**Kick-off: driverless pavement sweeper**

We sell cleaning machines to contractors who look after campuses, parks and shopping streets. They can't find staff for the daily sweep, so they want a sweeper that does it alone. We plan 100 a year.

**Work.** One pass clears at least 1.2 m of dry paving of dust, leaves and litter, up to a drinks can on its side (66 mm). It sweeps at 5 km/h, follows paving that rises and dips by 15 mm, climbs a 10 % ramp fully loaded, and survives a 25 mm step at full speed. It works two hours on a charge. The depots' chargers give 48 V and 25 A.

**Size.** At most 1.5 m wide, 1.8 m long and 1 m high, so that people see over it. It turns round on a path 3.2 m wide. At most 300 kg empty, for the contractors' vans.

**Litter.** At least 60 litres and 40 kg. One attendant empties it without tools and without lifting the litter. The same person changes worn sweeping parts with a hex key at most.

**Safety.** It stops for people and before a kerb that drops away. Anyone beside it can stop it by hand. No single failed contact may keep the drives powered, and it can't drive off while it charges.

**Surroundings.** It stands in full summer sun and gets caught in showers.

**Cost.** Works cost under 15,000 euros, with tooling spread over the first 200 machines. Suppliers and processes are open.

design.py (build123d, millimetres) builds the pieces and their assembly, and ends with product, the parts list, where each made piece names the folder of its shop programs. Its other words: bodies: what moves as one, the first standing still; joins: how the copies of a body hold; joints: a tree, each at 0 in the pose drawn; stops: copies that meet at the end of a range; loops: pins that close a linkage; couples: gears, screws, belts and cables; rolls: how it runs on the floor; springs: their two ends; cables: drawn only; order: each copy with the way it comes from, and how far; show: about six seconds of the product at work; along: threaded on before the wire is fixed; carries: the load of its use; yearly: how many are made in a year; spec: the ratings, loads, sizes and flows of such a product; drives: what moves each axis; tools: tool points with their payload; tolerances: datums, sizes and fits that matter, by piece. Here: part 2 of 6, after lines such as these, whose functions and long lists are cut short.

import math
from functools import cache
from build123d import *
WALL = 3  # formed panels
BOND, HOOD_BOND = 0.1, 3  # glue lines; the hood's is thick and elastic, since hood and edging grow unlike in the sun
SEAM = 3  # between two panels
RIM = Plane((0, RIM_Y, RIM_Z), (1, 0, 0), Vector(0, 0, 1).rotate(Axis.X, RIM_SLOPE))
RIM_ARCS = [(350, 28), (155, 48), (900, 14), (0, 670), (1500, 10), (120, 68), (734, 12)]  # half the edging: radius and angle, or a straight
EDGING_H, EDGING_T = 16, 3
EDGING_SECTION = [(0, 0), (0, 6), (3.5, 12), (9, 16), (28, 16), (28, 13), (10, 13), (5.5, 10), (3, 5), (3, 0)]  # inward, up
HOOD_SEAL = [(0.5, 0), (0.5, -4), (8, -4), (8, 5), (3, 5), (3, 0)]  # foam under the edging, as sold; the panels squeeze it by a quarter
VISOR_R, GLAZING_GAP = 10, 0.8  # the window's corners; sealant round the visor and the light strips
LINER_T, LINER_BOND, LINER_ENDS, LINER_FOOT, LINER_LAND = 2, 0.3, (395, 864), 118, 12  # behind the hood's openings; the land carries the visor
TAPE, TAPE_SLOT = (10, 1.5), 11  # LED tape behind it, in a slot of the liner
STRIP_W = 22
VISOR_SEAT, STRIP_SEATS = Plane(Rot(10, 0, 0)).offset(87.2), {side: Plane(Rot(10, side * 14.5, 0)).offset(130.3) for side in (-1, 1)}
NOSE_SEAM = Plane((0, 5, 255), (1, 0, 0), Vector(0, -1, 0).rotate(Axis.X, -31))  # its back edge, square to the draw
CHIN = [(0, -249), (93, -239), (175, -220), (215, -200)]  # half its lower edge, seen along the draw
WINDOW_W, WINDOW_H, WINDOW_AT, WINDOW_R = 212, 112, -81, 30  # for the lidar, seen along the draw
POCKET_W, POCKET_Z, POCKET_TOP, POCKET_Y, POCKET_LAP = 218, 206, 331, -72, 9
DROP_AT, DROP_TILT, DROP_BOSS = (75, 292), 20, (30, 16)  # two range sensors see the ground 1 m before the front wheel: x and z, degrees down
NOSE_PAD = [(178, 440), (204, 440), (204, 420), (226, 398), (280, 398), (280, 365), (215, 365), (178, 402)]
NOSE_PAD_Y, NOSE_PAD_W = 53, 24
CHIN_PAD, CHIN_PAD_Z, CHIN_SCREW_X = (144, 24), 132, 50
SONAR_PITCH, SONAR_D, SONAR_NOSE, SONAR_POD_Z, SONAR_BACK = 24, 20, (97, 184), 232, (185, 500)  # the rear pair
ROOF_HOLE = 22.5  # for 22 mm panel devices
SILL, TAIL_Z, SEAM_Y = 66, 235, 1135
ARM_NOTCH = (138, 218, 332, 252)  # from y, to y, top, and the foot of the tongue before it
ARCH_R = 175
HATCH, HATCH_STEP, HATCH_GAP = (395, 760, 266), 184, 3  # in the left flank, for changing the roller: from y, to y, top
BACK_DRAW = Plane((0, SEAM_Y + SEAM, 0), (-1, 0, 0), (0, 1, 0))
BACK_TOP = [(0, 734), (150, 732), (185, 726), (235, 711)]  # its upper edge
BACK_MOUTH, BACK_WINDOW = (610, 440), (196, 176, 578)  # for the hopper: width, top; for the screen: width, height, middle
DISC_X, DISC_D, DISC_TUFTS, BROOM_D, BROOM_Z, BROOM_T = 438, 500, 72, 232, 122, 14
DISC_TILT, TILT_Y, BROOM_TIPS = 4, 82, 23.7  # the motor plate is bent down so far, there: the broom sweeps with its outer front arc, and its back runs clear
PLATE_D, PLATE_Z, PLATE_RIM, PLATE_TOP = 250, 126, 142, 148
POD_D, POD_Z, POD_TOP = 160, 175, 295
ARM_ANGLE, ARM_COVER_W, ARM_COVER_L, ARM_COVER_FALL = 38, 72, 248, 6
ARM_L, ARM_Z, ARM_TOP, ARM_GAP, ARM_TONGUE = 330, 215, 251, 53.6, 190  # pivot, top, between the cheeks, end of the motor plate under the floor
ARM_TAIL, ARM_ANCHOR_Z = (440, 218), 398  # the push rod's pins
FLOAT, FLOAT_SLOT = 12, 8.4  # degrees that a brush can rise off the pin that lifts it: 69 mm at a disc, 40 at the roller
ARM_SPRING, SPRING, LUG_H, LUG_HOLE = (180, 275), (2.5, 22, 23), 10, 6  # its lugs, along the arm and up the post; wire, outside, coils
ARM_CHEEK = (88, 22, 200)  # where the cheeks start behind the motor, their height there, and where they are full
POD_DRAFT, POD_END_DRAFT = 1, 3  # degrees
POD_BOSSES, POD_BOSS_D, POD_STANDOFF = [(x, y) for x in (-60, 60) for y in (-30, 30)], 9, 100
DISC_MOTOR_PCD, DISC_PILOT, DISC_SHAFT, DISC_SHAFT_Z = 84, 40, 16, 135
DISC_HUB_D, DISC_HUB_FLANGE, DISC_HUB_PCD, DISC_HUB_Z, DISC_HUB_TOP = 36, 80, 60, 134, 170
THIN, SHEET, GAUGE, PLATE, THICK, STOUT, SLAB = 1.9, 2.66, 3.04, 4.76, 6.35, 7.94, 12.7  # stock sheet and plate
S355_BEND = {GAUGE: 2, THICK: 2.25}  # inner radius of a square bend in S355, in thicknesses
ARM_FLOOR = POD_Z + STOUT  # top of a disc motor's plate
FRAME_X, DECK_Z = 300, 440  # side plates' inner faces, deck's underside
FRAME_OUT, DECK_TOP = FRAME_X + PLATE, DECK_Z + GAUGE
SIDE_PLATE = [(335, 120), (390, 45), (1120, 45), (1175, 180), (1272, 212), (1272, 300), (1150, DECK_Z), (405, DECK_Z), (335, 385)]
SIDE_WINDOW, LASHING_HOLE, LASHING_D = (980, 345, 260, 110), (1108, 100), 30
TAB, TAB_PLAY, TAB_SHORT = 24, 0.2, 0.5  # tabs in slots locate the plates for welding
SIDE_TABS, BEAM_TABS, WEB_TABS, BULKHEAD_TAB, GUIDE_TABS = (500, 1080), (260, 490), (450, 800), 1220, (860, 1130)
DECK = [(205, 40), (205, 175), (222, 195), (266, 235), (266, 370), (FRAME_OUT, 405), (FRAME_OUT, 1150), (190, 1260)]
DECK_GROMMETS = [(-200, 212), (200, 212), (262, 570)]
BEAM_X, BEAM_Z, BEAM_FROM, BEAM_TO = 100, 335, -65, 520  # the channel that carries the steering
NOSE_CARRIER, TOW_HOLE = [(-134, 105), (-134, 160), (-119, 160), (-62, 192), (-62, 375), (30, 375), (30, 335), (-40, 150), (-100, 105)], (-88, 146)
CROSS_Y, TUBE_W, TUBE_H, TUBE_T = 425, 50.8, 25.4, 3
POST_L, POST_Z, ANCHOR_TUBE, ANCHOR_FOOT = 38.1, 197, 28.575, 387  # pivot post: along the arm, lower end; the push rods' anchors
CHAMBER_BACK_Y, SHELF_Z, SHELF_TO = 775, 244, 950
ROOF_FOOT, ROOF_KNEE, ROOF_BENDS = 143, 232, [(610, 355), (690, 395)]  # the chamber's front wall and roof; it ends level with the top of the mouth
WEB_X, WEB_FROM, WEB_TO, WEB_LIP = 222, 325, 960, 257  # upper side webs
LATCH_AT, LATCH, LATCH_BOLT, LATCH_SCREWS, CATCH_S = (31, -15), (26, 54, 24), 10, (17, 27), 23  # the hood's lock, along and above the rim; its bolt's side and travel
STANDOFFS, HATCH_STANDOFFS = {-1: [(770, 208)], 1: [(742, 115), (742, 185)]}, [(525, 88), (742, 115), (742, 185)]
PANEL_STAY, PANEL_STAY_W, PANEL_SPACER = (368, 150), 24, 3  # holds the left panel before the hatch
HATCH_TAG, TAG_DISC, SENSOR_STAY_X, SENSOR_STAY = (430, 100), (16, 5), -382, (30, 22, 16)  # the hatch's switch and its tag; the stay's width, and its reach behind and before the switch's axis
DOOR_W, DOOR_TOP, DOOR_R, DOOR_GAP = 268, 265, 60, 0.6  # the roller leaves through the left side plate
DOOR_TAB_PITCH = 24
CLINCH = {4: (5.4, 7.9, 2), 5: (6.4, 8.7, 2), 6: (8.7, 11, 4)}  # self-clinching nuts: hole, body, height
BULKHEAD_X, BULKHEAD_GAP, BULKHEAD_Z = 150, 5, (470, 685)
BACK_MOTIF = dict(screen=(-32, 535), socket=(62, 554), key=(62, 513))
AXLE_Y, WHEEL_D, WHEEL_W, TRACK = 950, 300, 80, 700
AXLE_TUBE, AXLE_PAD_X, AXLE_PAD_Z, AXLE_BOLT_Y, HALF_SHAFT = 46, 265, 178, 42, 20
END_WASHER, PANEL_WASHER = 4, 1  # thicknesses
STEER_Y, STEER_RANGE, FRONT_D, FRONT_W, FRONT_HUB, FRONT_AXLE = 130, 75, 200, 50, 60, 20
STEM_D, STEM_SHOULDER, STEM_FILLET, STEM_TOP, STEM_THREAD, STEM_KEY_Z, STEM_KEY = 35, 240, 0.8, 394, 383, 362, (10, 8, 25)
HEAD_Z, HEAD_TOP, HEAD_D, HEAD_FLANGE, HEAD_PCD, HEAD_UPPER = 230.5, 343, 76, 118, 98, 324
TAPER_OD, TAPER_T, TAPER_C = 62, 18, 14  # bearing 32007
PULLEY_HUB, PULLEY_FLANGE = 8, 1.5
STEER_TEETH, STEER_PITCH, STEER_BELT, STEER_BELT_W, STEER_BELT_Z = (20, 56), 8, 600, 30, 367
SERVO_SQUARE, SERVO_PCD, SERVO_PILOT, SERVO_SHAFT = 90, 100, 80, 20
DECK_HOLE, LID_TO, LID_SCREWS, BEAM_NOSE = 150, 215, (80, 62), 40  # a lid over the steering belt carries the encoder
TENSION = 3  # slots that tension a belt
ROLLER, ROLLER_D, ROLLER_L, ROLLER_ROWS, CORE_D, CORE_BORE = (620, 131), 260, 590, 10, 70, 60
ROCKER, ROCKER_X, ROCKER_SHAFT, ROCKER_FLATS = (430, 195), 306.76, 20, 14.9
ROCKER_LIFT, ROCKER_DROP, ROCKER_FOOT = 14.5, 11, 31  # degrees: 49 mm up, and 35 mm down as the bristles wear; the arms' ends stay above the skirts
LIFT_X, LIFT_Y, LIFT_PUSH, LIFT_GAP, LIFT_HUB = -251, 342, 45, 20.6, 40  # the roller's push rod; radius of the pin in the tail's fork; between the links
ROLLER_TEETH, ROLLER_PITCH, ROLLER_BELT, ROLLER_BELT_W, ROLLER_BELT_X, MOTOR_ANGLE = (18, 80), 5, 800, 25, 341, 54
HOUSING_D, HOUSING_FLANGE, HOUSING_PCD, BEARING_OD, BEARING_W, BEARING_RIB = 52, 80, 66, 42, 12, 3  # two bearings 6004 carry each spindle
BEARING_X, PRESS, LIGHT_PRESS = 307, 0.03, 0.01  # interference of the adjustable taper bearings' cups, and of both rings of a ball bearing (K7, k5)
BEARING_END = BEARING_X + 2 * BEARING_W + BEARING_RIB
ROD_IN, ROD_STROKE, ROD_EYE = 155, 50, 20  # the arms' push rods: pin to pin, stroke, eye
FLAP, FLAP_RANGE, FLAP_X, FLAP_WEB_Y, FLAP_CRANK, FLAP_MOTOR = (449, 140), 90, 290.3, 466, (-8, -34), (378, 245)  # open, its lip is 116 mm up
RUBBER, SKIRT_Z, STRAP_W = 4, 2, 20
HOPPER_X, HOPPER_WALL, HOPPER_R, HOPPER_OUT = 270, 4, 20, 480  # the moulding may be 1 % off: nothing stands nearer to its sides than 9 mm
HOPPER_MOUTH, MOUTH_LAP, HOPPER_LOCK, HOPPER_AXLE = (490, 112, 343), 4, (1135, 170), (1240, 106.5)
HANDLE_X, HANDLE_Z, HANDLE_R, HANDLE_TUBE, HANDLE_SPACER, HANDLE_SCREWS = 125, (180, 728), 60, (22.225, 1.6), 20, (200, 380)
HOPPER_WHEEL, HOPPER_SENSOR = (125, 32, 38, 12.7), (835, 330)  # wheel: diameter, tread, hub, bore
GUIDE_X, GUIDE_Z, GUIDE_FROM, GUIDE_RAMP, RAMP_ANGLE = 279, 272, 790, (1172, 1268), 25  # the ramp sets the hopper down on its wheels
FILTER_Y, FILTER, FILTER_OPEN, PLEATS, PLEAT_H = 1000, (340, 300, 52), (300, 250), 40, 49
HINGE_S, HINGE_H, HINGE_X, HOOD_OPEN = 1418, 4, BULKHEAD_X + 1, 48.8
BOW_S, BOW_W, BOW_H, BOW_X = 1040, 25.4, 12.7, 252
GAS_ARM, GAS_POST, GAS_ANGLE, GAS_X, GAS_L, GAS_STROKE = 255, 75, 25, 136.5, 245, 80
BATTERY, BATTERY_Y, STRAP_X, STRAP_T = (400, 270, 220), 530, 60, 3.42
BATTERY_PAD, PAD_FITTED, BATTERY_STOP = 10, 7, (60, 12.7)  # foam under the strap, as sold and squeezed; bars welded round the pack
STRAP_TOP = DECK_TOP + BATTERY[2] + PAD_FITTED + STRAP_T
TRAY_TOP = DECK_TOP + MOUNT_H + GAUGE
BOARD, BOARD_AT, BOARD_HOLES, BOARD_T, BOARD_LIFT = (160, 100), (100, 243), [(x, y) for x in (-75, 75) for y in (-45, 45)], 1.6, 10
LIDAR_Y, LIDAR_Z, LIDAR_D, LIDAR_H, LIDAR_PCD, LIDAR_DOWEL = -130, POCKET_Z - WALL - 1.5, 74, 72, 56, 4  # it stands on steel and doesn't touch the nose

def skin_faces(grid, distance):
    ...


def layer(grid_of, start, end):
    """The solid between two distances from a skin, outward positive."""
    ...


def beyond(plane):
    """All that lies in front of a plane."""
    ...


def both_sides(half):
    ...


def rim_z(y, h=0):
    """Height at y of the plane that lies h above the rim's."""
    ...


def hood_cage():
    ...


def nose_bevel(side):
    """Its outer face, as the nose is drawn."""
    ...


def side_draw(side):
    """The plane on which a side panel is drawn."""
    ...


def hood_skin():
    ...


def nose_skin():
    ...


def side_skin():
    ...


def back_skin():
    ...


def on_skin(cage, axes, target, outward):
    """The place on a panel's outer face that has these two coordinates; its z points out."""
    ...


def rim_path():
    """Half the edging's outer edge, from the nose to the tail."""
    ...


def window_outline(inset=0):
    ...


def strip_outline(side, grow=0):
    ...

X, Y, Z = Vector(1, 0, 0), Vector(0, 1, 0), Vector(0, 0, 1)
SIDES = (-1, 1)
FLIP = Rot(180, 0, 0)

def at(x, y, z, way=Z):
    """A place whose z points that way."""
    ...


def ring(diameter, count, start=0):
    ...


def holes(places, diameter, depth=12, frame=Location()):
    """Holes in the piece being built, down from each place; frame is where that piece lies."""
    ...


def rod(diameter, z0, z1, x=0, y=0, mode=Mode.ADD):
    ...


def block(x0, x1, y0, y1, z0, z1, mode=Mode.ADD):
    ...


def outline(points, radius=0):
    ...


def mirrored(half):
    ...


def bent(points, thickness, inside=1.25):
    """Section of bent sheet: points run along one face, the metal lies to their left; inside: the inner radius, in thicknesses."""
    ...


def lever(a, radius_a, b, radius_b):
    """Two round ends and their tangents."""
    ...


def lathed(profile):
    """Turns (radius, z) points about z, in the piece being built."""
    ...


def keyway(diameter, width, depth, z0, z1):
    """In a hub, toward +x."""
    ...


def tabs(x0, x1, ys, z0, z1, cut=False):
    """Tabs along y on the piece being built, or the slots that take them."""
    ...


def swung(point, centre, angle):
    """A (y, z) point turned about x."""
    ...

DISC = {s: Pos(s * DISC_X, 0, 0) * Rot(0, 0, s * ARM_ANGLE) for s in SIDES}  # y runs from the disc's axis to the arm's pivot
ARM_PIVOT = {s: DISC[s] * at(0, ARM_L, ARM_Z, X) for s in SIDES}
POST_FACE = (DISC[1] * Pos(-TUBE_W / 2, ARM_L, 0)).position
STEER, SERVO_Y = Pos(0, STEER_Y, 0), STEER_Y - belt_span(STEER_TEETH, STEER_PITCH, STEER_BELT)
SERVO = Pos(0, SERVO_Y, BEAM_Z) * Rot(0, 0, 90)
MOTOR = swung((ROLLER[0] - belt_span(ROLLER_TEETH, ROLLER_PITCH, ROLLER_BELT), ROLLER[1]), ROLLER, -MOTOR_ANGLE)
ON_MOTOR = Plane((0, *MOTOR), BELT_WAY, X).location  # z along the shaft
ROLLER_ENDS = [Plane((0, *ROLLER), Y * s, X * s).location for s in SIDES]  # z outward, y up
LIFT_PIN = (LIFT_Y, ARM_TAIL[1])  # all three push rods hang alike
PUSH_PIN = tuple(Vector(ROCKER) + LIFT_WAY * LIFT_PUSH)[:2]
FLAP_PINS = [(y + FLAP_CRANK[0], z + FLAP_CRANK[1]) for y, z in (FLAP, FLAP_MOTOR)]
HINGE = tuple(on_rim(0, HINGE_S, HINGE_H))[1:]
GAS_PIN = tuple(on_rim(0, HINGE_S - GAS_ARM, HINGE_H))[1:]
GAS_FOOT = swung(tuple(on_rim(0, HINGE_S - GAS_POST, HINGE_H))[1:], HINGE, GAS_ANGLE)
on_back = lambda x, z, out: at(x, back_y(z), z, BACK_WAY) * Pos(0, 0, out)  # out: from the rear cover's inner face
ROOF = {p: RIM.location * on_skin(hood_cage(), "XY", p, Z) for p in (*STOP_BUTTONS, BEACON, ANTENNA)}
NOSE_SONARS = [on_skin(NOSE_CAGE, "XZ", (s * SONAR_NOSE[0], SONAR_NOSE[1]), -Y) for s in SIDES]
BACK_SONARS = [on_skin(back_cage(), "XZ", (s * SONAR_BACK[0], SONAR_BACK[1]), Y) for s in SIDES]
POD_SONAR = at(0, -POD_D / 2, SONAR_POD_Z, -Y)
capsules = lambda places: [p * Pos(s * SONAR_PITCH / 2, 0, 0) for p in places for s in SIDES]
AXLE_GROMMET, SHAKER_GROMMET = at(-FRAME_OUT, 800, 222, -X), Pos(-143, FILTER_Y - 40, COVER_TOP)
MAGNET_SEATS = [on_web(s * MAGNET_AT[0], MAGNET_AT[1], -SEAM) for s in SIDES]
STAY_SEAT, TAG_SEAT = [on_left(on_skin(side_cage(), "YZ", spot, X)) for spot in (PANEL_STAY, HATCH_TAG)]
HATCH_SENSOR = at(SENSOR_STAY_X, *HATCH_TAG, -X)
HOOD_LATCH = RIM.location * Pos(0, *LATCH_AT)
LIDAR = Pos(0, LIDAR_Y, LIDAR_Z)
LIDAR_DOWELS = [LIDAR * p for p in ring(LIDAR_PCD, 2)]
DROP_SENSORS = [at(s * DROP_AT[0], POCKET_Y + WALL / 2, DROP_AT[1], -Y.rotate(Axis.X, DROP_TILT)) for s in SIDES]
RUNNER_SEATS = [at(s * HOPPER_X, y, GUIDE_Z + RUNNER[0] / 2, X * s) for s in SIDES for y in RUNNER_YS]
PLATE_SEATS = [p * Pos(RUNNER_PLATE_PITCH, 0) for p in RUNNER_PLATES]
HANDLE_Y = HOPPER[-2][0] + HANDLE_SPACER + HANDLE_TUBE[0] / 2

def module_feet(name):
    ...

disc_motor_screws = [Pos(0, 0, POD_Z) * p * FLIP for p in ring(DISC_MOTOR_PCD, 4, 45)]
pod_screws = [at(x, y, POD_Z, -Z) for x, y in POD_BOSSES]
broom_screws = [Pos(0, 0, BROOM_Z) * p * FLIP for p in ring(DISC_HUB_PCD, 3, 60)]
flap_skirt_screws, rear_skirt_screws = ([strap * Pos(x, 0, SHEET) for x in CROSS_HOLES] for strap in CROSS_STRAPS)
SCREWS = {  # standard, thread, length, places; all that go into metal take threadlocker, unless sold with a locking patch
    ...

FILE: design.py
    "Nose screw": ("TAPPING", 4.2, 16, [Pos(s * (NOSE_PAD[0][0] + NOSE_PAD[1][0]) / 2, NOSE_PAD_Y, DECK_TOP) for s in SIDES]),
    "Chin screw": ("TAPPING", 4.2, 16, [at(s * CHIN_SCREW_X, NOSE_CARRIER[0][0] + PLATE, CHIN_PAD_Z, Y) for s in SIDES]),
    "Latch screw": ("ISO4762", 4, 10, [HOOD_LATCH * Pos(s * LATCH_SCREWS[0], LATCH_SCREWS[1], 3) for s in SIDES]),
    "Lidar screw": ("ISO4762", 4, 10, [LIDAR * Pos(0, 0, -GAUGE) * p * FLIP for p in ring(LIDAR_PCD, 4, 45)]),
    "Handle screw": ("ISO4762", 8, 65, [at(s * HANDLE_X, HANDLE_Y + HANDLE_TUBE[0] / 2, z, Y) for z in HANDLE_SCREWS for s in SIDES]),
    "Runner plate screw": ("ISO4762", 8, 25, [p * Pos(0, 0, PLATE) for p in PLATE_SEATS]),
}
PIVOT_THREAD = 11
PIVOTS = {  # shoulder screws ISO 7379, 8 mm with M6: shoulder length, spacer under the eye, places of the shoulders' ends
    "Flap pivot": (12, 6, [at(s * FRAME_X, *FLAP, X * -s) for s in SIDES]),
    "Gas foot pivot": (16, 5, [at(s * (BULKHEAD_X - GAUGE), *GAS_FOOT, X * -s) for s in SIDES]),
    "Gas arm pivot": (20, 9, [at(s * HINGE_X, *GAS_PIN, X * -s) for s in SIDES]),
}
far_side = lambda places, grip: [p * Pos(0, 0, -grip) * FLIP for p in places]
PIVOT_NUTS = far_side(PIVOTS["Flap pivot"][2], PLATE) + far_side(PIVOTS["Gas foot pivot"][2], GAUGE)
JAM_NUTS = far_side(PIVOTS["Gas arm pivot"][2], THICK)
ARM_OUT, ANCHOR_OUT = ARM_GAP / 2 + GAUGE, ANCHOR_TUBE / 2
LINK_OUT, LIFT_OUT = ARM_OUT + 0.3 + GAUGE, LIFT_GAP / 2 + GAUGE  # outer faces of the links that carry the rods' pins
PINS = {  # grooved clevis pins: diameter, grip, places of the heads
    "Arm pin": (12, 67, [DISC[s] * at(-s * LINK_OUT, ARM_L, ARM_Z, X * -s) for s in SIDES]),
    "Tail pin": (8, 67, [DISC[s] * at(-s * LINK_OUT, *ARM_TAIL, X * -s) for s in SIDES]),
    "Lift pin": (8, 27, [at(LIFT_X + LIFT_OUT, *point, X) for point in (LIFT_PIN, PUSH_PIN)]),
    "Anchor pin": (8, 29, [DISC[s] * at(s * ANCHOR_OUT, ARM_TAIL[0], ARM_ANCHOR_Z, X * s) for s in SIDES] + [at(LIFT_X + ANCHOR_OUT, LIFT_Y, ARM_ANCHOR_Z, X)]),
    "Lever pin": (6, 6, [at(-FLAP_X + SHEET + 0.3, *FLAP_PINS[0], X)]),
    "Crank pin": (6, 9.5, [at(-FLAP_X + SHEET + 0.3, *FLAP_PINS[1], X)]),
    "Hinge pin": (8, 11, [at(s * (HINGE_X + THICK), *HINGE, X * s) for s in SIDES]),
}
CLIPS = {6: (5, 11, 0.7), 8: (6, 12, 0.7), 12: (9, 18.5, 1.1)}  # DIN 6799 by pin: groove, outside, thickness
HEADS = {  # diameter, height, key
    "ISO4762": {3: (5.5, 3, 2.5), 4: (7, 4, 3), 5: (8.5, 5, 4), 6: (10, 6, 5), 8: (13, 8, 6), 10: (16, 10, 8), 12: (18, 12, 10)},
    "ISO7380": {4: (7.6, 2.2, 2.5), 5: (9.5, 2.75, 3), 6: (10.5, 3.3, 4)},
    "TAPPING": {4.2: (8, 3.5, 2.5)},
    "DIN464": {5: (20, 11.5, 10)},  # for these two: the collar in place of a key
    "DIN6336": {8: (40, 25, 18)},
}
screws = lambda name: SCREWS[name][3]
PANEL_SEATS = screws("Flank screw") + screws("Flange screw") + screws("Stay screw") + screws("Hatch screw") + screws("Rear cover screw")  # these screws lie on wide washers, in holes with 0.8 of play all round
on_side = lambda places, s: [p for p in places if p.position.X * s > 0]
feet_at = lambda z, sheet=GAUGE: far_side([p for p in screws("Module screw") if abs(p.position.Z - 3 - z) < 0.1], 3 + sheet)
under_deck = lambda *names: [at(p.position.X, p.position.Y, DECK_Z, -Z) for name in names for p in screws(name)]
NUTS = {  # sheet that is too thin to tap: its clinch nuts by thread, on the far face
    "Deck": {4: feet_at(DECK_TOP), 5: under_deck("Lid screw", "Filter cover screw"), 6: under_deck("Strap screw", "Tray screw")},
    **{name: {4: far_side(module_feet(carried), 3 + GAUGE), 5: far_side(on_side(screws("Flange screw"), s), WALL + GAUGE), 6: far_side(on_side(MAGNET_SEATS, s), WALL + GAUGE)}
       for s, name, carried in ((-1, "Left web", "Converter 24 V"), (1, "Right web", "Roller driver"))},
    "Bulkhead": {5: far_side(screws("Rear cover screw"), WALL + BULKHEAD_GAP + GAUGE)},
    "Chamber back": {5: far_side(rear_skirt_screws, RUBBER + 2 * SHEET)},
    "Flap carrier": {5: far_side(flap_skirt_screws, RUBBER + 2 * SHEET)},
    "Shaker frame": {5: far_side(screws("Shaker screw"), 4 + GAUGE)},
    "Filter cover": {4: far_side(screws("Fan hood screw"), 2 * THIN)},
    "Battery strap": {4: feet_at(STRAP_TOP, STRAP_T), 5: far_side(screws("Camera bracket screw"), GAUGE + STRAP_T)},
    "Tray": {4: feet_at(TRAY_TOP)},
    "Lidar bracket": {4: far_side(screws("Latch screw"), 3 + GAUGE)},
    "Panel stay": {5: far_side(screws("Stay screw"), WALL + PANEL_SPACER + GAUGE)},
}
clinched = lambda d: [(sheet, place) for sheet, nuts in NUTS.items() for place in nuts.get(d, ())]


def nut_holes(sheet, frame=Location()):
    for d, places in NUTS[sheet].items():
        holes(places, CLINCH[d][0], 4, frame)


def roof_seat(spot, radius, pick):
    """Height of the roof's highest or lowest point on a ring round a device, from the tangent plane there."""
    around = [(spot[0] + p.position.X, spot[1] + p.position.Y) for p in ring(2 * radius, 8)]
    local = [(ROOF[spot].inverse() * RIM.location * on_skin(hood_cage(), "XY", p, Z)).position for p in around]
    return pick(p.Z * radius**2 / (p.X**2 + p.Y**2) for p in local)


ON_ROOF = {p: place * Pos(0, 0, roof_seat(p, ROOF_HOLE / 2, max)) for p, place in ROOF.items()}
ROOF_NUTS = [place * Pos(0, 0, roof_seat(p, 14, min) - WALL) * FLIP for p, place in ROOF.items()]
ON_DECK = Pos(0, 0, DECK_TOP)
ON_BOARD = Pos(*BOARD_AT, TRAY_TOP + BOARD_LIFT + BOARD_T)
STEER_BELT_AT = SERVO * Pos(0, 0, STEER_BELT_Z - BEAM_Z)
SERVO_PULLEY = STEER_BELT_AT * Pos(0, 0, -STEER_BELT_W / 2 - 1 - PULLEY_FLANGE - PULLEY_HUB)
MOTOR_PULLEY = ON_MOTOR * Pos(0, 0, ROLLER_BELT_X - ROLLER_BELT_W / 2 - 1 - PULLEY_FLANGE - PULLEY_HUB)
TAPERS = [STEER * Pos(0, 0, STEM_SHOULDER + TAPER_T) * FLIP, STEER * Pos(0, 0, HEAD_UPPER)]
WORM = Plane((-FRAME_OUT, *FLAP_MOTOR), -Z, X).location
CRANK = at(-FLAP_X - THICK, *FLAP_MOTOR, X)
PLUNGERS, SENSOR = [at(s * FRAME_OUT, *HOPPER_LOCK, X * s) for s in SIDES], at(FRAME_OUT, *HOPPER_SENSOR, X)
HOPPER_BUSHES = [*(at(s * HOPPER_X, *HOPPER_LOCK, X * s) for s in SIDES), at(HOPPER_X, *HOPPER_SENSOR, X)]  # the plungers' bushes and the sensor's tag
MOUTH = Plane((0, CHAMBER_BACK_Y, HOPPER_MOUTH[2]), -X, Y).location  # z toward the hopper
BATTERY_STOPS = [Pos(s * 130, BATTERY_Y + k * ((BATTERY[1] + BATTERY_STOP[1]) / 2 + 1), DECK_TOP) for s in SIDES for k in SIDES]
BATTERY_STOPS += [Pos(s * ((BATTERY[0] + BATTERY_STOP[1]) / 2 + 1), BATTERY_Y, DECK_TOP) * Rot(0, 0, 90) for s in SIDES]
BATTERY_STOPS += [Pos(0, FILTER_Y, DECK_TOP) * Rot(0, 0, 90 * k) * Pos(0, (FILTER[1 - k % 2] + BATTERY_STOP[1]) / 2 + 0.25) for k in range(4)]  # four more hold the filter's soft frame
HOPPER_ENDS = [at(s * HOPPER_X, *HOPPER_AXLE, X * s) for s in SIDES]
SCREEN, SOCKET, KEY_SWITCH = (on_back(*BACK_MOTIF[name], -BULKHEAD_GAP) for name in ("screen", "socket", "key"))
END_WASHERS = [p * Pos(0, 0, -END_WASHER) for name in ("Hub screw", "Rocker knob", "Rocker screw", "Roller end screw", "Disc hub screw") for p in screws(name)]
HANDLE_SEATS = [p * Pos(0, 0, -HANDLE_TUBE[0] - HANDLE_SPACER) for p in screws("Handle screw")]
HOPPER_HOLES = HANDLE_SEATS + RUNNER_SEATS + PLATE_SEATS
INNER_WASHERS = far_side(HOPPER_HOLES, HOPPER_WALL)
ROLLER_BEARINGS = [end * Pos(0, 0, x) for end in ROLLER_ENDS for x in (BEARING_X, BEARING_END - BEARING_W)]
DROP_NUTS = [p * turn * Pos(0, 0, DROP_BOSS[1] / 2) for p in DROP_SENSORS for turn in (Location(), FLIP)]
set_screw_at = lambda bore: at(0, bore / 2 + 5, PULLEY_HUB / 2, Y)
ARM_BUSHES = [ARM_PIVOT[s] * turn * Pos(0, 0, TUBE_W / 2) for s in SIDES for turn in (Location(), FLIP)]
POD_POSTS = [p * Pos(0, 0, -STOUT - POD_STANDOFF) for p in screws("Pod screw")]  # on the bosses, z down
TAIL_SPACERS = [DISC[s] * at(k * (ROD_EYE / 2 + 0.2), *ARM_TAIL, X * k) for s in SIDES for k in SIDES]


# ---------------------------------------------------------------- shell
def make_hood():
    """In the rim's plane."""
    with BuildPart() as hood:
        add(layer(hood_skin, 0, WALL))
        for opening in (window_outline(), strip_outline(1), strip_outline(-1)):
            extrude(opening, amount=300, dir=Z, mode=Mode.SUBTRACT)
        holes(ROOF.values(), ROOF_HOLE, frame=RIM.location)
        lengths = [Solid.make_box(600, 50, 200, Plane((-300, s, EDGING_H + HOOD_BOND - 200))) for s in range(-50, 1450, 50)]
        add(lengths, mode=Mode.SUBTRACT, clean=False)  # trimmed flat at the rim
    return hood.part


def seated(shape, seat):
    """An outline on the hood, seen square to a seat."""
    halves = skin_faces(hood_skin(), WALL / 2)
    raised = lambda p: halves[p.X < 0].find_intersection_points(Axis(p, Z))[0][0]
    with BuildSketch() as seen:
        with BuildLine():
            for edge in shape.edges():
                count = 5 + 2 * int(edge.length / 30)
                Spline([tuple(seat.to_local_coords(raised(edge @ (k / count))))[:2] for k in range(count + 1)])
        make_face()
    return seen.sketch


visor_outline = lambda: seated(window_outline(GLAZING_GAP), VISOR_SEAT)
lens_outline = lambda side: seated(strip_outline(side, -GLAZING_GAP), STRIP_SEATS[side])


def glazing(shape, seat):
    """A pane that lies flush in an opening of the hood."""
    with BuildPart() as pane:
        add(seat.location.inverse() * layer(hood_skin, 0, WALL))
        extrude(Pos(0, 0, -WALL) * shape, amount=100, dir=Z, mode=Mode.INTERSECT)
        split(bisect_by=Plane.XY)
    return pane.part


def make_visor():
    """The hood's ridge runs on through it."""
    return glazing(visor_outline(), VISOR_SEAT)


def make_light_strip_left():
    return glazing(lens_outline(-1), STRIP_SEATS[-1])


def make_light_strip_right():
    return glazing(lens_outline(1), STRIP_SEATS[1])


def liner_openings():
    return [window_outline(LINER_LAND)] + [strip_outline(side, (TAPE_SLOT - STRIP_W) / 2) for side in SIDES]


def make_hood_liner():
    """Bonded behind the hood's three openings; the visor and the light strips are bonded on the lands that it leaves in them."""
    with BuildPart() as liner:
        add(layer(hood_skin, -LINER_BOND - LINER_T, -LINER_BOND))
        block(-300, 300, *LINER_ENDS, LINER_FOOT, 300, Mode.INTERSECT)
        for opening in liner_openings():
            extrude(opening, amount=300, dir=Z, mode=Mode.SUBTRACT)
    return liner.part


def along_rim(section, path):
    with BuildPart() as strip:
        with BuildSketch(Plane.YZ):
            add(outline(section))
        sweep(path=Wire(path))
        mirror(about=Plane.YZ)
    return strip.part


def make_edging():
    """One length of trim round the nose and both sides; its ledge carries the hood."""
    return along_rim(EDGING_SECTION, rim_path()[:-1])


def make_tail_edging():
    """Closes the ring."""
    (radius, angle), tail = RIM_ARCS[-1], rim_path()[-1] @ 1
    centre = Axis((0, tail.Y - radius, 0), Z)
    with BuildPart() as edging:
        with BuildSketch(Plane(centre.position, Y.rotate(Axis.Z, -angle), X.rotate(Axis.Z, -angle))):
            add(outline([(radius - inward, up) for inward, up in EDGING_SECTION]))
        revolve(axis=centre, revolution_arc=2 * angle)
    return edging.part


def make_hood_bond():
    """The bead of adhesive on the edging's ledge."""
    (outer, ledge), (inner, _) = EDGING_SECTION[3:5]
    return along_rim([(outer, ledge), (inner, ledge), (inner, ledge + HOOD_BOND), (outer, ledge + HOOD_BOND)], rim_path())


def make_hood_seal():
    """The dark line under the edging; it ends before the hinges."""
    *sides, corner, _ = rim_path()
    return along_rim(HOOD_SEAL, [*sides, corner.trim(0, 0.75)])


def make_hood_catch():
    """Hangs under the edging's ledge; the lock's bolt goes through its window; y is the height above the rim."""
    bolt, ledge = LATCH_AT[1] + LATCH[2] / 2, EDGING_H - EDGING_T
    with BuildPart() as catch:
        with BuildSketch():
            add(outline(mirrored([(10, bolt - 14), (15, bolt - 9), (15, ledge)])))
            with Locations((0, bolt + 1)):
                RectangleRounded(LATCH_BOLT + 6, LATCH_BOLT + 3, 1, mode=Mode.SUBTRACT)
        extrude(amount=PLATE)
    return catch.part


def make_hood_bow():
    """Ties the edging's sides together."""
    with BuildPart() as bow:
        with BuildSketch(Plane.YZ):
            Rectangle(BOW_W, BOW_H)
        extrude(amount=BOW_X, both=True)
    return bow.part


def make_hinge_arm():
    """Runs from the bow under the edging's skirt to the hinge; x is along the rim, y above it."""
    ledge, skirt = EDGING_H - EDGING_T, HINGE_S - 45
    with BuildPart() as arm:
        with BuildSketch():
            add(outline([(BOW_S + BOW_W / 2, 0), (HINGE_S - GAS_ARM, -14), (HINGE_S - 75, -18), (HINGE_S - 14, -18), (HINGE_S + 7, -3),
                         (HINGE_S - 9, 6), (HINGE_S - 17, -2), (skirt, -2), (skirt - 3, ledge), (BOW_S + BOW_W / 2, ledge)]))
            with Locations((HINGE_S, HINGE_H)):
                Circle(11)
                Circle(4.1, mode=Mode.SUBTRACT)
            with Locations((HINGE_S - GAS_ARM, HINGE_H)):
                Circle(3, mode=Mode.SUBTRACT)  # M6
        extrude(amount=THICK)
    return arm.part


def chin_outline():
    with BuildSketch() as below:
        with BuildLine():
            edge = Spline(CHIN)
            end = edge @ 1 + (edge % 1) * 60
            Polyline(edge @ 1, end, (end.X, -300), (0, -300))
            mirror(about=Plane.YZ)
        make_face()
    return below.sketch


def lidar_window():
    with BuildSketch() as window:
        with Locations((0, WINDOW_AT)):
            RectangleRounded(WINDOW_W, WINDOW_H, WINDOW_R)
    return window.sketch


def nose_body(distance):
    """The solid behind the nose's skin, with its two bevels."""
    faces = skin_faces(nose_skin(), distance)
    with BuildPart() as body:
        add(Solid.extrude(faces[0], NOSE_SEAM.to_local_coords(NOSE_SEAM.origin + Y * 400)))
        add(beyond(nose_bevel(1).offset(distance - WALL)), mode=Mode.SUBTRACT)
        mirror(about=Plane.YZ)
    return body.part


def make_nose():
    """Stands on its back edge."""
    with BuildPart() as nose:
        add(nose_body(WALL) & beyond(Plane.XY))
        add(nose_body(0), mode=Mode.SUBTRACT)
        add(NOSE_SEAM.location.inverse() * beyond(RIM.offset(-SEAM)), mode=Mode.SUBTRACT)
        for opening in (chin_outline(), lidar_window()):
            extrude(opening, amount=400, both=True, mode=Mode.SUBTRACT)
        holes(capsules(NOSE_SONARS), SONAR_D, frame=NOSE_SEAM.location)
        add(nose.solids().sort_by(SortBy.VOLUME)[-1], mode=Mode.REPLACE)  # the offcuts drop away
    return nose.part


def pocket_outline(grow):
    with BuildSketch(Plane.XZ.offset(-POCKET_Y - min(grow, WALL))) as shape:
        with Locations((0, (POCKET_Z + POCKET_TOP) / 2)):
            RectangleRounded(POCKET_W + 2 * grow, POCKET_TOP - POCKET_Z + 2 * grow, WINDOW_R + grow)
    return shape.sketch


def pocket_body(grow):
    with BuildPart() as body:
        extrude(pocket_outline(grow), amount=140)
        fillet(body.edges().group_by(Axis.Y)[-1], 20 + grow)
    return body.part


def make_lidar_pocket():
    """Its flange is bonded behind the nose's window."""
    with BuildPart() as flange:
        add(NOSE_SEAM.location * layer(nose_skin, -BOND - WALL, -BOND))
        extrude(pocket_outline(POCKET_LAP), amount=145, mode=Mode.INTERSECT)
    with BuildPart() as pocket:
        add(pocket_body(WALL))
        add(NOSE_SEAM.location * layer(nose_skin, -WALL / 2, 70), mode=Mode.SUBTRACT)
        add(flange.part)
        add(pocket_body(0), mode=Mode.SUBTRACT)
        holes([Pos(0, LIDAR_Y, POCKET_Z)], LIDAR_D + 6, 8)
        with Locations(*DROP_SENSORS):
            Cylinder(DROP_BOSS[0] / 2, DROP_BOSS[1])
            Cylinder(18.5 / 2, DROP_BOSS[1], mode=Mode.SUBTRACT)
        holes([at(POCKET_W / 2 + WALL, LIDAR_Y, POCKET_Z + 40, X)], 18, 8)  # cable way
    return pocket.part


def nose_pad(side):
    """Bonded inside the nose's flank and screwed under the deck."""
    with BuildPart() as pad:
        with BuildSketch(Plane.XZ.offset(-NOSE_PAD_Y)):
            add(outline([(side * x, z) for x, z in NOSE_PAD]))
        extrude(amount=NOSE_PAD_W / 2, both=True)
        add(NOSE_SEAM.location * layer(nose_skin, -BOND, 40), mode=Mode.SUBTRACT)
        holes(on_side(screws("Nose screw"), side), 3.3, 20)
    return pad.part


def make_nose_pad_left():
    return nose_pad(-1)


def make_nose_pad_right():
    return nose_pad(1)


def make_chin_pad():
    """Bonded inside the chin; a knock on the nose goes through it into the carrier."""
    (width, height), back = CHIN_PAD, NOSE_CARRIER[0][0]
    with BuildPart() as pad:
        block(-width / 2, width / 2, back - 60, back, CHIN_PAD_Z - height / 2, CHIN_PAD_Z + height / 2)
        rounded_block(64, 56, 8, CHIN_PAD_Z - height / 2, CHIN_PAD_Z + height / 2, 0, back, Mode.SUBTRACT)  # the driver's way to the lidar's screws
        add(NOSE_SEAM.location * layer(nose_skin, -BOND, 40), mode=Mode.SUBTRACT)
        holes(screws("Chin screw"), 3.3, 20)
    return pad.part


def front_cut_outline():
    """What is trimmed off a side panel's front: the seam with the nose, and the opening for the brush arm."""
    y0, y1, top, foot = ARM_NOTCH
    seam = lambda z: NOSE_SEAM.origin.Y + 6 + (z - NOSE_SEAM.origin.Z) * NOSE_SEAM.y_dir.Y / NOSE_SEAM.y_dir.Z
    with BuildSketch() as cut:
        add(outline([(-100, 0), (y1, 0), (y1, top), (y0, top), (y0, foot), (seam(foot), foot), (seam(480), 480), (-100, 480)]))
        fillet([v for v in cut.vertices() if v.Y == top], 9)
    return cut.sketch


def arch_outline():
    with BuildSketch() as cut:
        with Locations((AXLE_Y, WHEEL_D / 2 - 9)):
            Circle(ARCH_R)
        add(outline([(AXLE_Y, 0), (1250, 0), (1250, TAIL_Z - 8), (AXLE_Y, TAIL_Z - 8)]))
    return cut.sketch


def hatch_outline():
    """Cut from the left panel, whose x runs toward the nose; below a step it runs out into the wheel arch."""
    front, rear, top = HATCH
    return outline([(-y, z) for y, z in ((front, 0), (front, top), (rear, top), (rear, HATCH_STEP), (AXLE_Y, HATCH_STEP), (AXLE_Y, 0))], 7)


@cache
def flank(side):
    """A side panel as it is formed and trimmed; it stands on its open side."""
    with BuildPart() as panel:
        if side < 0:
            add(flank(1).mirror(Plane.YZ))
        else:
            add(layer(side_skin, 0, WALL))
            block(-100, SEAM_Y, SILL, 900, 0, 300, Mode.INTERSECT)
            for opening in (front_cut_outline(), arch_outline()):
                extrude(opening, amount=300, both=True, mode=Mode.SUBTRACT)
    return panel.part


def panel_fixings(side):
    return on_side(screws("Flank screw") + screws("Flange screw") + screws("Stay screw") + MAGNET_SEATS, side)


def make_side_panel_right():
    with BuildPart() as panel:
        add(flank(1))
        holes(panel_fixings(1), 6.6, 6, side_draw(1).location)
    return panel.part


def make_side_panel_left():
    with BuildPart() as panel:
        add(flank(-1))
        holes(panel_fixings(-1), 6.6, 6, side_draw(-1).location)
        extrude(hatch_outline(), amount=300, both=True, mode=Mode.SUBTRACT)
    return panel.part


def make_hatch():
    """Comes off by three thumb screws."""
    front, rear, top = HATCH
    with BuildPart() as hatch:
        add(flank(-1))
        block(HATCH_GAP - rear, -front - HATCH_GAP, 0, top - HATCH_GAP, 0, 300, Mode.INTERSECT)
        holes(screws("Hatch screw"), 6.6, 6, side_draw(-1).location)
    return hatch.part


def back_openings():
    """Above the cover with the hinges' notches, the hopper's mouth, and the window for screen and vents."""
    (width, top), (wide, high, middle) = BACK_MOUTH, BACK_WINDOW
    with BuildSketch() as above:
        with BuildLine():
            Polyline(both_sides(BACK_TOP))
            Polyline(BACK_TOP[-1], (BACK_TOP[-1][0], 800), (-BACK_TOP[-1][0], 800), (-BACK_TOP[-1][0], BACK_TOP[-1][1]))
        make_face()
        with Locations(*[(s * (BULKHEAD_X + 2), 730) for s in SIDES]):
            RectangleRounded(20, 60, 8)
    with BuildSketch() as mouth:
        with Locations((0, top / 2)):
            RectangleRounded(width, top, HOPPER_R + 6)
    with BuildSketch() as window:
        with Locations((0, middle)):
            RectangleRounded(wide, high, 14)
    return above.sketch, mouth.sketch, window.sketch

def make_rear_cover():
    """Stands on its front edge."""
    with BuildPart() as cover:
        add(layer(back_skin, 0, WALL))
        block(-500, 500, TAIL_Z, 900, 0, 300, Mode.INTERSECT)
        for opening in back_openings():
            extrude(opening, amount=300, both=True, mode=Mode.SUBTRACT)
        holes(screws("Rear cover screw"), 6.6, 6, BACK_DRAW.location)
        holes(capsules(BACK_SONARS), SONAR_D, frame=BACK_DRAW.location)
    return cover.part


# ---------------------------------------------------------------- disc brushes; the origin is on the ground under the disc
def pod_body(inset):
    """Drum and arm cover as one solid; the named widths hold at half height."""
    grow = (POD_TOP - POD_Z) / 2 * math.tan(math.radians(POD_DRAFT)) - inset
    with BuildPart() as body:
        with BuildSketch(Plane.XY.offset(POD_Z)) as foot:
            Circle(POD_D / 2 + grow)
            Rectangle(ARM_COVER_W + 2 * grow, ARM_COVER_L + 20, align=(Align.CENTER, Align.MIN))
            fillet([v for v in foot.vertices() if POD_D / 4 < v.Y < POD_D / 2 + grow], 5 + inset)
        extrude(amount=POD_TOP - POD_Z - inset, taper=POD_DRAFT)
        split(bisect_by=Plane((0, ARM_COVER_L, POD_Z), X, Y.rotate(Axis.X, POD_END_DRAFT)), keep=Keep.BOTTOM)
        split(bisect_by=Plane((0, TILT_Y + 6, POD_TOP - inset), X, Z.rotate(Axis.X, -ARM_COVER_FALL)), keep=Keep.BOTTOM)
        roof = [edge for face in body.faces() if face.normal_at().Z > 0.9 for edge in face.edges()]
        fillet([edge for edge in roof if abs(edge.center().X) > 1 or edge.center().Y < 0], 4.5 - inset)
    return body.part


def make_pod_cover():
    """Stands on four standoffs, which screw into brass inserts under its roof."""
    boss = ARM_FLOOR + POD_STANDOFF
    with BuildPart() as cover:
        add(pod_body(0))
        add(pod_body(WALL), mode=Mode.SUBTRACT)
        with BuildSketch(Plane.XY.offset(boss)):
            with Locations(*POD_BOSSES):
                Circle(POD_BOSS_D / 2)
        extrude(amount=POD_TOP - WALL - boss, taper=-POD_DRAFT)
        fillet(cover.edges(Select.LAST).group_by(Axis.Z)[-1], 1)
        for x, y in POD_BOSSES:
            rod(5, boss, POD_TOP - WALL, x, y, Mode.SUBTRACT)  # for an M4 heat-set insert
        holes(capsules([POD_SONAR]), SONAR_D)
    return cover.part


def make_motor_plate():
    """Carries a disc's motor; its tongue is welded under the arm, and one bend sets the broom's tilt."""
    knee, neck = Vector(TILT_Y, POD_Z), POD_D / 2 - 2
    with BuildPart() as plate:
        with BuildSketch(Plane.XY.offset(POD_Z)) as shape:
            Circle(POD_D / 2 - WALL - 2)
            Rectangle(2 * ARM_OUT, neck, align=(Align.CENTER, Align.MIN))
            fillet([v for v in shape.vertices() if POD_D / 4 < v.Y < neck - 1], 10)
            Circle(DISC_PILOT / 2 + 0.15, mode=Mode.SUBTRACT)
        extrude(amount=STOUT)
        with BuildSketch(Plane.YZ):
            add(bent([(neck, POD_Z), knee, swung((ARM_TONGUE, POD_Z), knee, -DISC_TILT)], STOUT, 2))
        extrude(amount=ARM_OUT, both=True)
        holes(disc_motor_screws, 6.6)
        holes(pod_screws, 4.5)
    return plate.part


def make_brush_arm():
    """A channel; the push rod's pin lifts it by the lower end of a slot, and leaves it free to ride up."""
    tail, (start, low, full), pivot = ARM_TAIL[0] + 16, ARM_CHEEK, (ARM_L, ARM_Z)
    with BuildPart() as arm:
        with BuildSketch(Plane.XZ.offset(-start)):
            add(bent([(-ARM_OUT, ARM_TOP), (-ARM_OUT, ARM_FLOOR), (ARM_OUT, ARM_FLOOR), (ARM_OUT, ARM_TOP)], GAUGE, S355_BEND[GAUGE]))
        extrude(amount=start - tail)
        with BuildSketch(Plane.YZ):
            add(outline([(start, ARM_FLOOR + low), (full, ARM_TOP), (start, ARM_TOP)]))
            with BuildLine(mode=Mode.PRIVATE) as path:
                ThreePointArc(*(swung(ARM_TAIL, pivot, FLOAT * k / 2) for k in range(3)))
            SlotArc(path.edge(), FLOAT_SLOT)
        extrude(amount=ARM_OUT, both=True, mode=Mode.SUBTRACT)
        holes([at(ARM_OUT, *pivot, X)], 12, 70)
    return arm.part


def make_arm_link():
    """Two of them swing on the arm's pin and guide the push rod's."""
    with BuildPart() as link:
        with BuildSketch():
            add(lever((ARM_L, ARM_Z), 14, ARM_TAIL, 11))
            with Locations((ARM_L, ARM_Z)):
                Circle(6.1, mode=Mode.SUBTRACT)
            with Locations(ARM_TAIL):
                Circle(4.1, mode=Mode.SUBTRACT)
        extrude(amount=GAUGE / 2, both=True)
    return link.part


def make_spring_lug():
    with BuildPart() as lug:
        with BuildSketch():
            Rectangle(16, LUG_H, align=(Align.CENTER, Align.MIN))
            with Locations((0, LUG_H)):
                Circle(8)
                Circle(LUG_HOLE / 2, mode=Mode.SUBTRACT)
        extrude(amount=GAUGE / 2, both=True)
    return lug.part


def make_disc_hub():
    """Keyed to the gear motor's shaft."""
    r, d, flange = DISC_SHAFT / 2, DISC_HUB_D / 2, DISC_HUB_FLANGE / 2
    with BuildPart() as hub:
        lathed([(r + 0.5, DISC_HUB_Z), (d - 0.5, DISC_HUB_Z), (d, DISC_HUB_Z + 0.5), (d, PLATE_TOP), (flange, PLATE_TOP), (flange, PLATE_TOP + 10), (d, PLATE_TOP + 10),
                (d, DISC_HUB_TOP - 1), (d - 1, DISC_HUB_TOP), (r + 0.5, DISC_HUB_TOP), (r, DISC_HUB_TOP - 0.5), (r, DISC_HUB_Z + 0.5)])
        keyway(DISC_SHAFT, 5, 2.3, DISC_HUB_Z, DISC_HUB_TOP)
        holes(broom_screws, 6, 40)
    return hub.part


def make_brush_plate():
    """The pale green disc; the broom's back sits in its underside."""
    r, bore, seat = PLATE_D / 2, DISC_HUB_D / 2 + 0.25, BROOM_D / 2 + 0.5
    with BuildPart() as plate:
        lathed([(bore, BROOM_Z + BROOM_T), (seat, BROOM_Z + BROOM_T), (seat, PLATE_Z), (r - 1, PLATE_Z), (r, PLATE_Z + 1), (r, PLATE_RIM - 3), (r - 4, PLATE_RIM + 1),
                (DISC_HUB_FLANGE / 2 + 10, PLATE_TOP), (bore, PLATE_TOP)])
        holes(broom_screws, 6.6, 40)
    return plate.part


# ---------------------------------------------------------------- frame, all
def swept(point, radius):
    """Room for something on the rocker, through the rod's whole stroke."""
    with BuildSketch() as room:
        with BuildLine(mode=Mode.PRIVATE) as path:
            ThreePointArc(*(swung(point, ROCKER, angle) for angle in (-ROCKER_DROP, 0, ROCKER_LIFT)))
        SlotArc(path.edge(), 2 * radius)
    return room.sketch


def door_outline(gap):
    with BuildSketch() as door:
        with Locations((ROLLER[0], SIDE_PLATE[1][1])):
            Rectangle(DOOR_W - 2 * gap, DOOR_TOP - SIDE_PLATE[1][1] - gap, align=(Align.CENTER, Align.MIN))
        fillet(door.vertices().group_by(Axis.Y)[-1], DOOR_R - gap)
    return door.sketch


def side_plate(side):
    inner = FRAME_X if side > 0 else -FRAME_OUT
    with BuildPart() as plate:
        with BuildSketch(Plane.YZ.offset(inner)):
            add(outline(SIDE_PLATE))
            add(swept(ROLLER, 16) if side > 0 else door_outline(0), mode=Mode.SUBTRACT)
            add(lever((AXLE_Y, WHEEL_D / 2), AXLE_TUBE / 2 + 3, (AXLE_Y, 0), AXLE_TUBE / 2 + 3), mode=Mode.SUBTRACT)
            with Locations(SIDE_WINDOW[:2]):
                RectangleRounded(*SIDE_WINDOW[2:], 30, mode=Mode.SUBTRACT)
            with Locations(LASHING_HOLE):
                Circle(LASHING_D / 2, mode=Mode.SUBTRACT)
            with Locations(ROCKER):
                Circle(11.5, mode=Mode.SUBTRACT)  # H7, both reamed in line after welding; the wrapped bush is sold 0.04 to 0.08 over it
            if side > 0:
                add(swept(MOTOR, 59), mode=Mode.SUBTRACT)
        extrude(amount=PLATE)
        tabs(inner, inner + PLATE, SIDE_TABS, DECK_Z, DECK_TOP - TAB_SHORT)
        tabs(inner, inner + PLATE, GUIDE_TABS, GUIDE_Z - PLATE, GUIDE_Z, cut=True)
        tabs(inner, inner + PLATE, [AXLE_Y + k * AXLE_BOLT_Y for k in SIDES], AXLE_PAD_Z, AXLE_PAD_Z + SLAB, cut=True)
        holes(on_side(screws("Side skirt screw") + screws("Door thumb screw"), side), 5, 14)
        holes([at(side * FRAME_OUT, y, z, X * side) for y, z in STANDOFFS[side]], 5)
        holes([at(side * FRAME_OUT, *FLAP, X * side)], 6.2)
        holes(on_side(PLUNGERS, side), 16, 16)  # M16 x 1.5 for the index plunger
        if side > 0:
            holes([SENSOR], 18.5)
        else:
            holes(screws("Flap motor screw"), 4.5)
            holes([at(-FRAME_X, *FLAP_MOTOR, X)], 14)
            holes([AXLE_GROMMET], 24)
    return plate.part


def make_side_plate_left():
    return side_plate(-1)


def make_side_plate_right():
    return side_plate(1)


def make_roller_door():
    """Lies flush in the left side plate, held by a tab above and the skirt's strap below; it comes off with the left arm."""
    with BuildPart() as door:
        with BuildSketch(Plane.YZ.offset(-FRAME_OUT)):
            add(door_outline(DOOR_GAP))
            add(swept(ROLLER, 16), mode=Mode.SUBTRACT)
        extrude(amount=PLATE)
        holes(screws("Door screw") + on_side(screws("Side skirt screw"), -1) + [at(-FRAME_OUT, y, z, -X) for y, z in HATCH_STANDOFFS], 5, 14)
    return door.part


def make_door_tab():
    return strip(DOOR_TAB_PITCH + STRAP_W, -STRAP_W / 2, STRAP_W, SHEET, [k * DOOR_TAB_PITCH / 2 for k in SIDES], 0)


def make_panel_stay():
    seat = STAY_SEAT * Pos(0, 0, -WALL - PANEL_SPACER)
    end, corner = ((seat * Pos(0, along)).position for along in (11, -20))
    with BuildPart() as stay:
        with BuildSketch(Plane.XY.offset(PANEL_STAY[1])):
            add(bent([(end.X, end.Y), (corner.X, corner.Y), (-FRAME_OUT, corner.Y)], GAUGE))
        extrude(amount=PANEL_STAY_W / 2, both=True)
        nut_holes("Panel stay")
    return stay.part


def make_sensor_stay():
    """Holds the switch that reads the hatch's tag; it stands clear of the roller's way out."""
    (width, behind_it, before_it), y = SENSOR_STAY, HATCH_TAG[0]
    with BuildPart() as stay:
        with BuildSketch(Plane.XY.offset(HATCH_TAG[1])):
            add(bent([(-FRAME_OUT, y + behind_it), (SENSOR_STAY_X, y + behind_it), (SENSOR_STAY_X, y - before_it)], GAUGE))
        extrude(amount=width / 2, both=True)
        holes([HATCH_SENSOR], 18.5)
    return stay.part


def make_battery_stop():
    length, side = BATTERY_STOP
    with BuildPart() as stop:
        Box(length, side, side)
    return stop.part


def make_deck():
    with BuildPart() as deck:
        with BuildSketch(Plane.XY.offset(DECK_Z)):
            add(outline(mirrored(DECK)))
            with Locations((0, FILTER_Y)):
                RectangleRounded(*FILTER_OPEN, 20, mode=Mode.SUBTRACT)
            with Locations((0, STEER_Y)):
                Circle(DECK_HOLE / 2, mode=Mode.SUBTRACT)
            with Locations(*DECK_GROMMETS):
                Circle(12, mode=Mode.SUBTRACT)
        extrude(amount=GAUGE)
        for s in SIDES:
            for x0, x1, ys in ((FRAME_X, FRAME_OUT, SIDE_TABS), (BEAM_X - THICK, BEAM_X, BEAM_TABS), (WEB_X, WEB_X + GAUGE, WEB_TABS), (BULKHEAD_X - GAUGE, BULKHEAD_X, [BULKHEAD_TAB])):
                tabs(s * x0, s * x1, ys, DECK_Z, DECK_TOP, cut=True)
        nut_holes("Deck")
        holes(screws("Nose screw"), 4.5)
    return deck.part


def make_steering_beam():
    with BuildPart() as beam:
        with BuildSketch(Plane.XZ.offset(-BEAM_FROM)):
            add(bent([(-BEAM_X, DECK_Z), (-BEAM_X, BEAM_Z), (BEAM_X, BEAM_Z), (BEAM_X, DECK_Z)], THICK, S355_BEND[THICK]))
        extrude(amount=BEAM_FROM - BEAM_TO)
        with BuildSketch(Plane.YZ):
            add(outline([(BEAM_FROM, BEAM_Z + BEAM_NOSE), (DECK[0][1], DECK_Z), (BEAM_FROM, DECK_Z)]))
            with Locations((CROSS_Y, DECK_Z)):
                Rectangle(TUBE_W + 0.6, 2 * TUBE_H)
        extrude(amount=BEAM_X, both=True, mode=Mode.SUBTRACT)
        for s in SIDES:
            tabs(s * (BEAM_X - THICK), s * BEAM_X, BEAM_TABS, DECK_Z, DECK_TOP - TAB_SHORT)
        holes([Pos(0, STEER_Y, BEAM_Z + THICK)], HEAD_D + 0.3)
        holes(screws("Head screw"), 9)
        with BuildSketch(Plane(SERVO)):
            SlotCenterToCenter(TENSION, SERVO_PILOT + 0.3)
            with Locations(*[p.position for p in ring(SERVO_PCD, 4, 45)]):
                SlotCenterToCenter(TENSION, 6.6)
        extrude(amount=THICK, mode=Mode.SUBTRACT)
    return beam.part


def make_beam_end():
    """Keeps hands and dust from the steering belt."""
    with BuildPart() as end:
        block(-BEAM_X, BEAM_X, BEAM_TO, BEAM_TO + GAUGE, BEAM_Z, DECK_Z)
    return end.part


def tube_section(width, height):
    with BuildSketch() as section:
        RectangleRounded(width, height, 1.5 * TUBE_T)
        RectangleRounded(width - 2 * TUBE_T, height - 2 * TUBE_T, 0.5 * TUBE_T, mode=Mode.SUBTRACT)
    return section.sketch


def make_cross_tube():
    with BuildPart() as tube:
        extrude(Plane.YZ * tube_section(TUBE_W, TUBE_H), amount=FRAME_X, both=True)
        holes([Pos(0, 0, -TUBE_H / 2) * FLIP], 5, 6)  # vent
    return tube.part


def make_pivot_beam():
    """Mitred between the two pivot posts."""
    lean = TUBE_H / 2 * math.tan(math.radians(ARM_ANGLE))
    with BuildPart() as beam:
        extrude(Plane.YZ * tube_section(TUBE_H, TUBE_W), amount=POST_FACE.X + lean, both=True)
        extrude(outline(mirrored([(POST_FACE.X + lean, -TUBE_H / 2), (POST_FACE.X - lean, TUBE_H / 2)])), amount=TUBE_W, both=True, mode=Mode.INTERSECT)
        holes([Pos(0, 0, -TUBE_W / 2) * FLIP], 5, 6)  # vent
    return beam.part


def make_pivot_post():
    with BuildPart() as post:
        extrude(Pos(0, 0, POST_Z) * tube_section(TUBE_W, POST_L), amount=DECK_Z - POST_Z)
        holes([at(TUBE_W / 2, 0, ARM_Z, X)], 14, 60)
    return post.part


def make_anchor():
    """A stub of tube under the deck; a push rod hangs in it."""
    with BuildPart() as anchor:
        extrude(Pos(0, 0, ANCHOR_FOOT) * tube_section(ANCHOR_TUBE, ANCHOR_TUBE), amount=DECK_Z - ANCHOR_FOOT)
        holes([at(ANCHOR_OUT, 0, ARM_ANCHOR_Z, X)], 8.2, 40)
    return anchor.part


def make_lidar_bracket():
    """Carries the lidar below and the hood's lock above."""
    floor = LIDAR_Z - GAUGE
    with BuildPart() as bracket:
        with BuildSketch(Plane.YZ):
            add(bent([(LIDAR_Y - 34, floor), (BEAM_FROM, floor), (BEAM_FROM, rim_z(BEAM_FROM, LATCH_AT[1])), tuple(HOOD_LATCH.position)[1:]], GAUGE))
        extrude(amount=55, both=True)
        holes(screws("Lidar screw"), 4.5)
        holes(LIDAR_DOWELS, LIDAR_DOWEL - 0.02)
        nut_holes("Lidar bracket")
    return bracket.part


def make_nose_carrier():
    """Welded to the beam's sides; it backs the chin, and has two eyes for towing and lashing."""
    out, (front, foot), (rear, top) = BEAM_X + PLATE, NOSE_CARRIER[0], NOSE_CARRIER[5]
    with BuildPart() as carrier:
        with BuildSketch(Plane.XY.offset(foot)):
            add(bent([(-out, rear), (-out, front), (out, front), (out, rear)], PLATE))
        extrude(amount=top - foot)
        with BuildSketch(Plane.YZ):
            add(outline(NOSE_CARRIER))
            with Locations(TOW_HOLE):
                Circle(LASHING_D / 2, mode=Mode.SUBTRACT)
        extrude(amount=out, both=True, mode=Mode.INTERSECT)
        holes(screws("Chin screw"), 5.5)
    return carrier.part


def make_chamber_roof():
    """Leads the litter up, over the roller and into the hopper's mouth."""
    wall = FLAP_WEB_Y + SHEET
    with BuildPart() as roof:
        with BuildSketch(Plane.YZ):
            add(bent([(wall, ROOF_FOOT), (wall, ROOF_KNEE), *ROOF_BENDS, (CHAMBER_BACK_Y - THIN, ROOF_BENDS[-1][1])], THIN))
        extrude(amount=FRAME_X, both=True)
    return roof.part


def make_chamber_back():
    """Closes the chamber and runs on over the axle, under the hopper."""
    with BuildPart() as back:
        with BuildSketch(Plane.YZ):
            add(bent([(SHELF_TO, SHELF_Z), (CHAMBER_BACK_Y, SHELF_Z), (CHAMBER_BACK_Y, SIDE_PLATE[1][1] + 5)], SHEET))
        extrude(amount=FRAME_X, both=True)
        nut_holes("Chamber back")
    return back.part


def make_mouth_plate():
    """Closes the chamber between shelf and deck, round the hopper's mouth."""
    with BuildPart() as plate:
        with BuildSketch():
            with Locations((0, DECK_Z - HOPPER_MOUTH[2])):
                Rectangle(2 * FRAME_X, DECK_Z - SHELF_Z + 20, align=(Align.CENTER, Align.MAX))
            RectangleRounded(*(size - 2 * MOUTH_LAP for size in HOPPER_MOUTH[:2]), 20 - MOUTH_LAP, mode=Mode.SUBTRACT)
        extrude(amount=-THIN)
    return plate.part


def make_axle_pad():
    with BuildPart() as pad:
        with BuildSketch():
            Rectangle(2 * (FRAME_X - AXLE_PAD_X), 2 * AXLE_BOLT_Y + 40)
            with Locations((0, -AXLE_BOLT_Y), (0, AXLE_BOLT_Y)):
                Circle(5, mode=Mode.SUBTRACT)  # M10
        extrude(amount=SLAB)
        tabs(FRAME_X - AXLE_PAD_X, FRAME_OUT - TAB_SHORT - AXLE_PAD_X, (-AXLE_BOLT_Y, AXLE_BOLT_Y), 0, SLAB)
    return pad.part
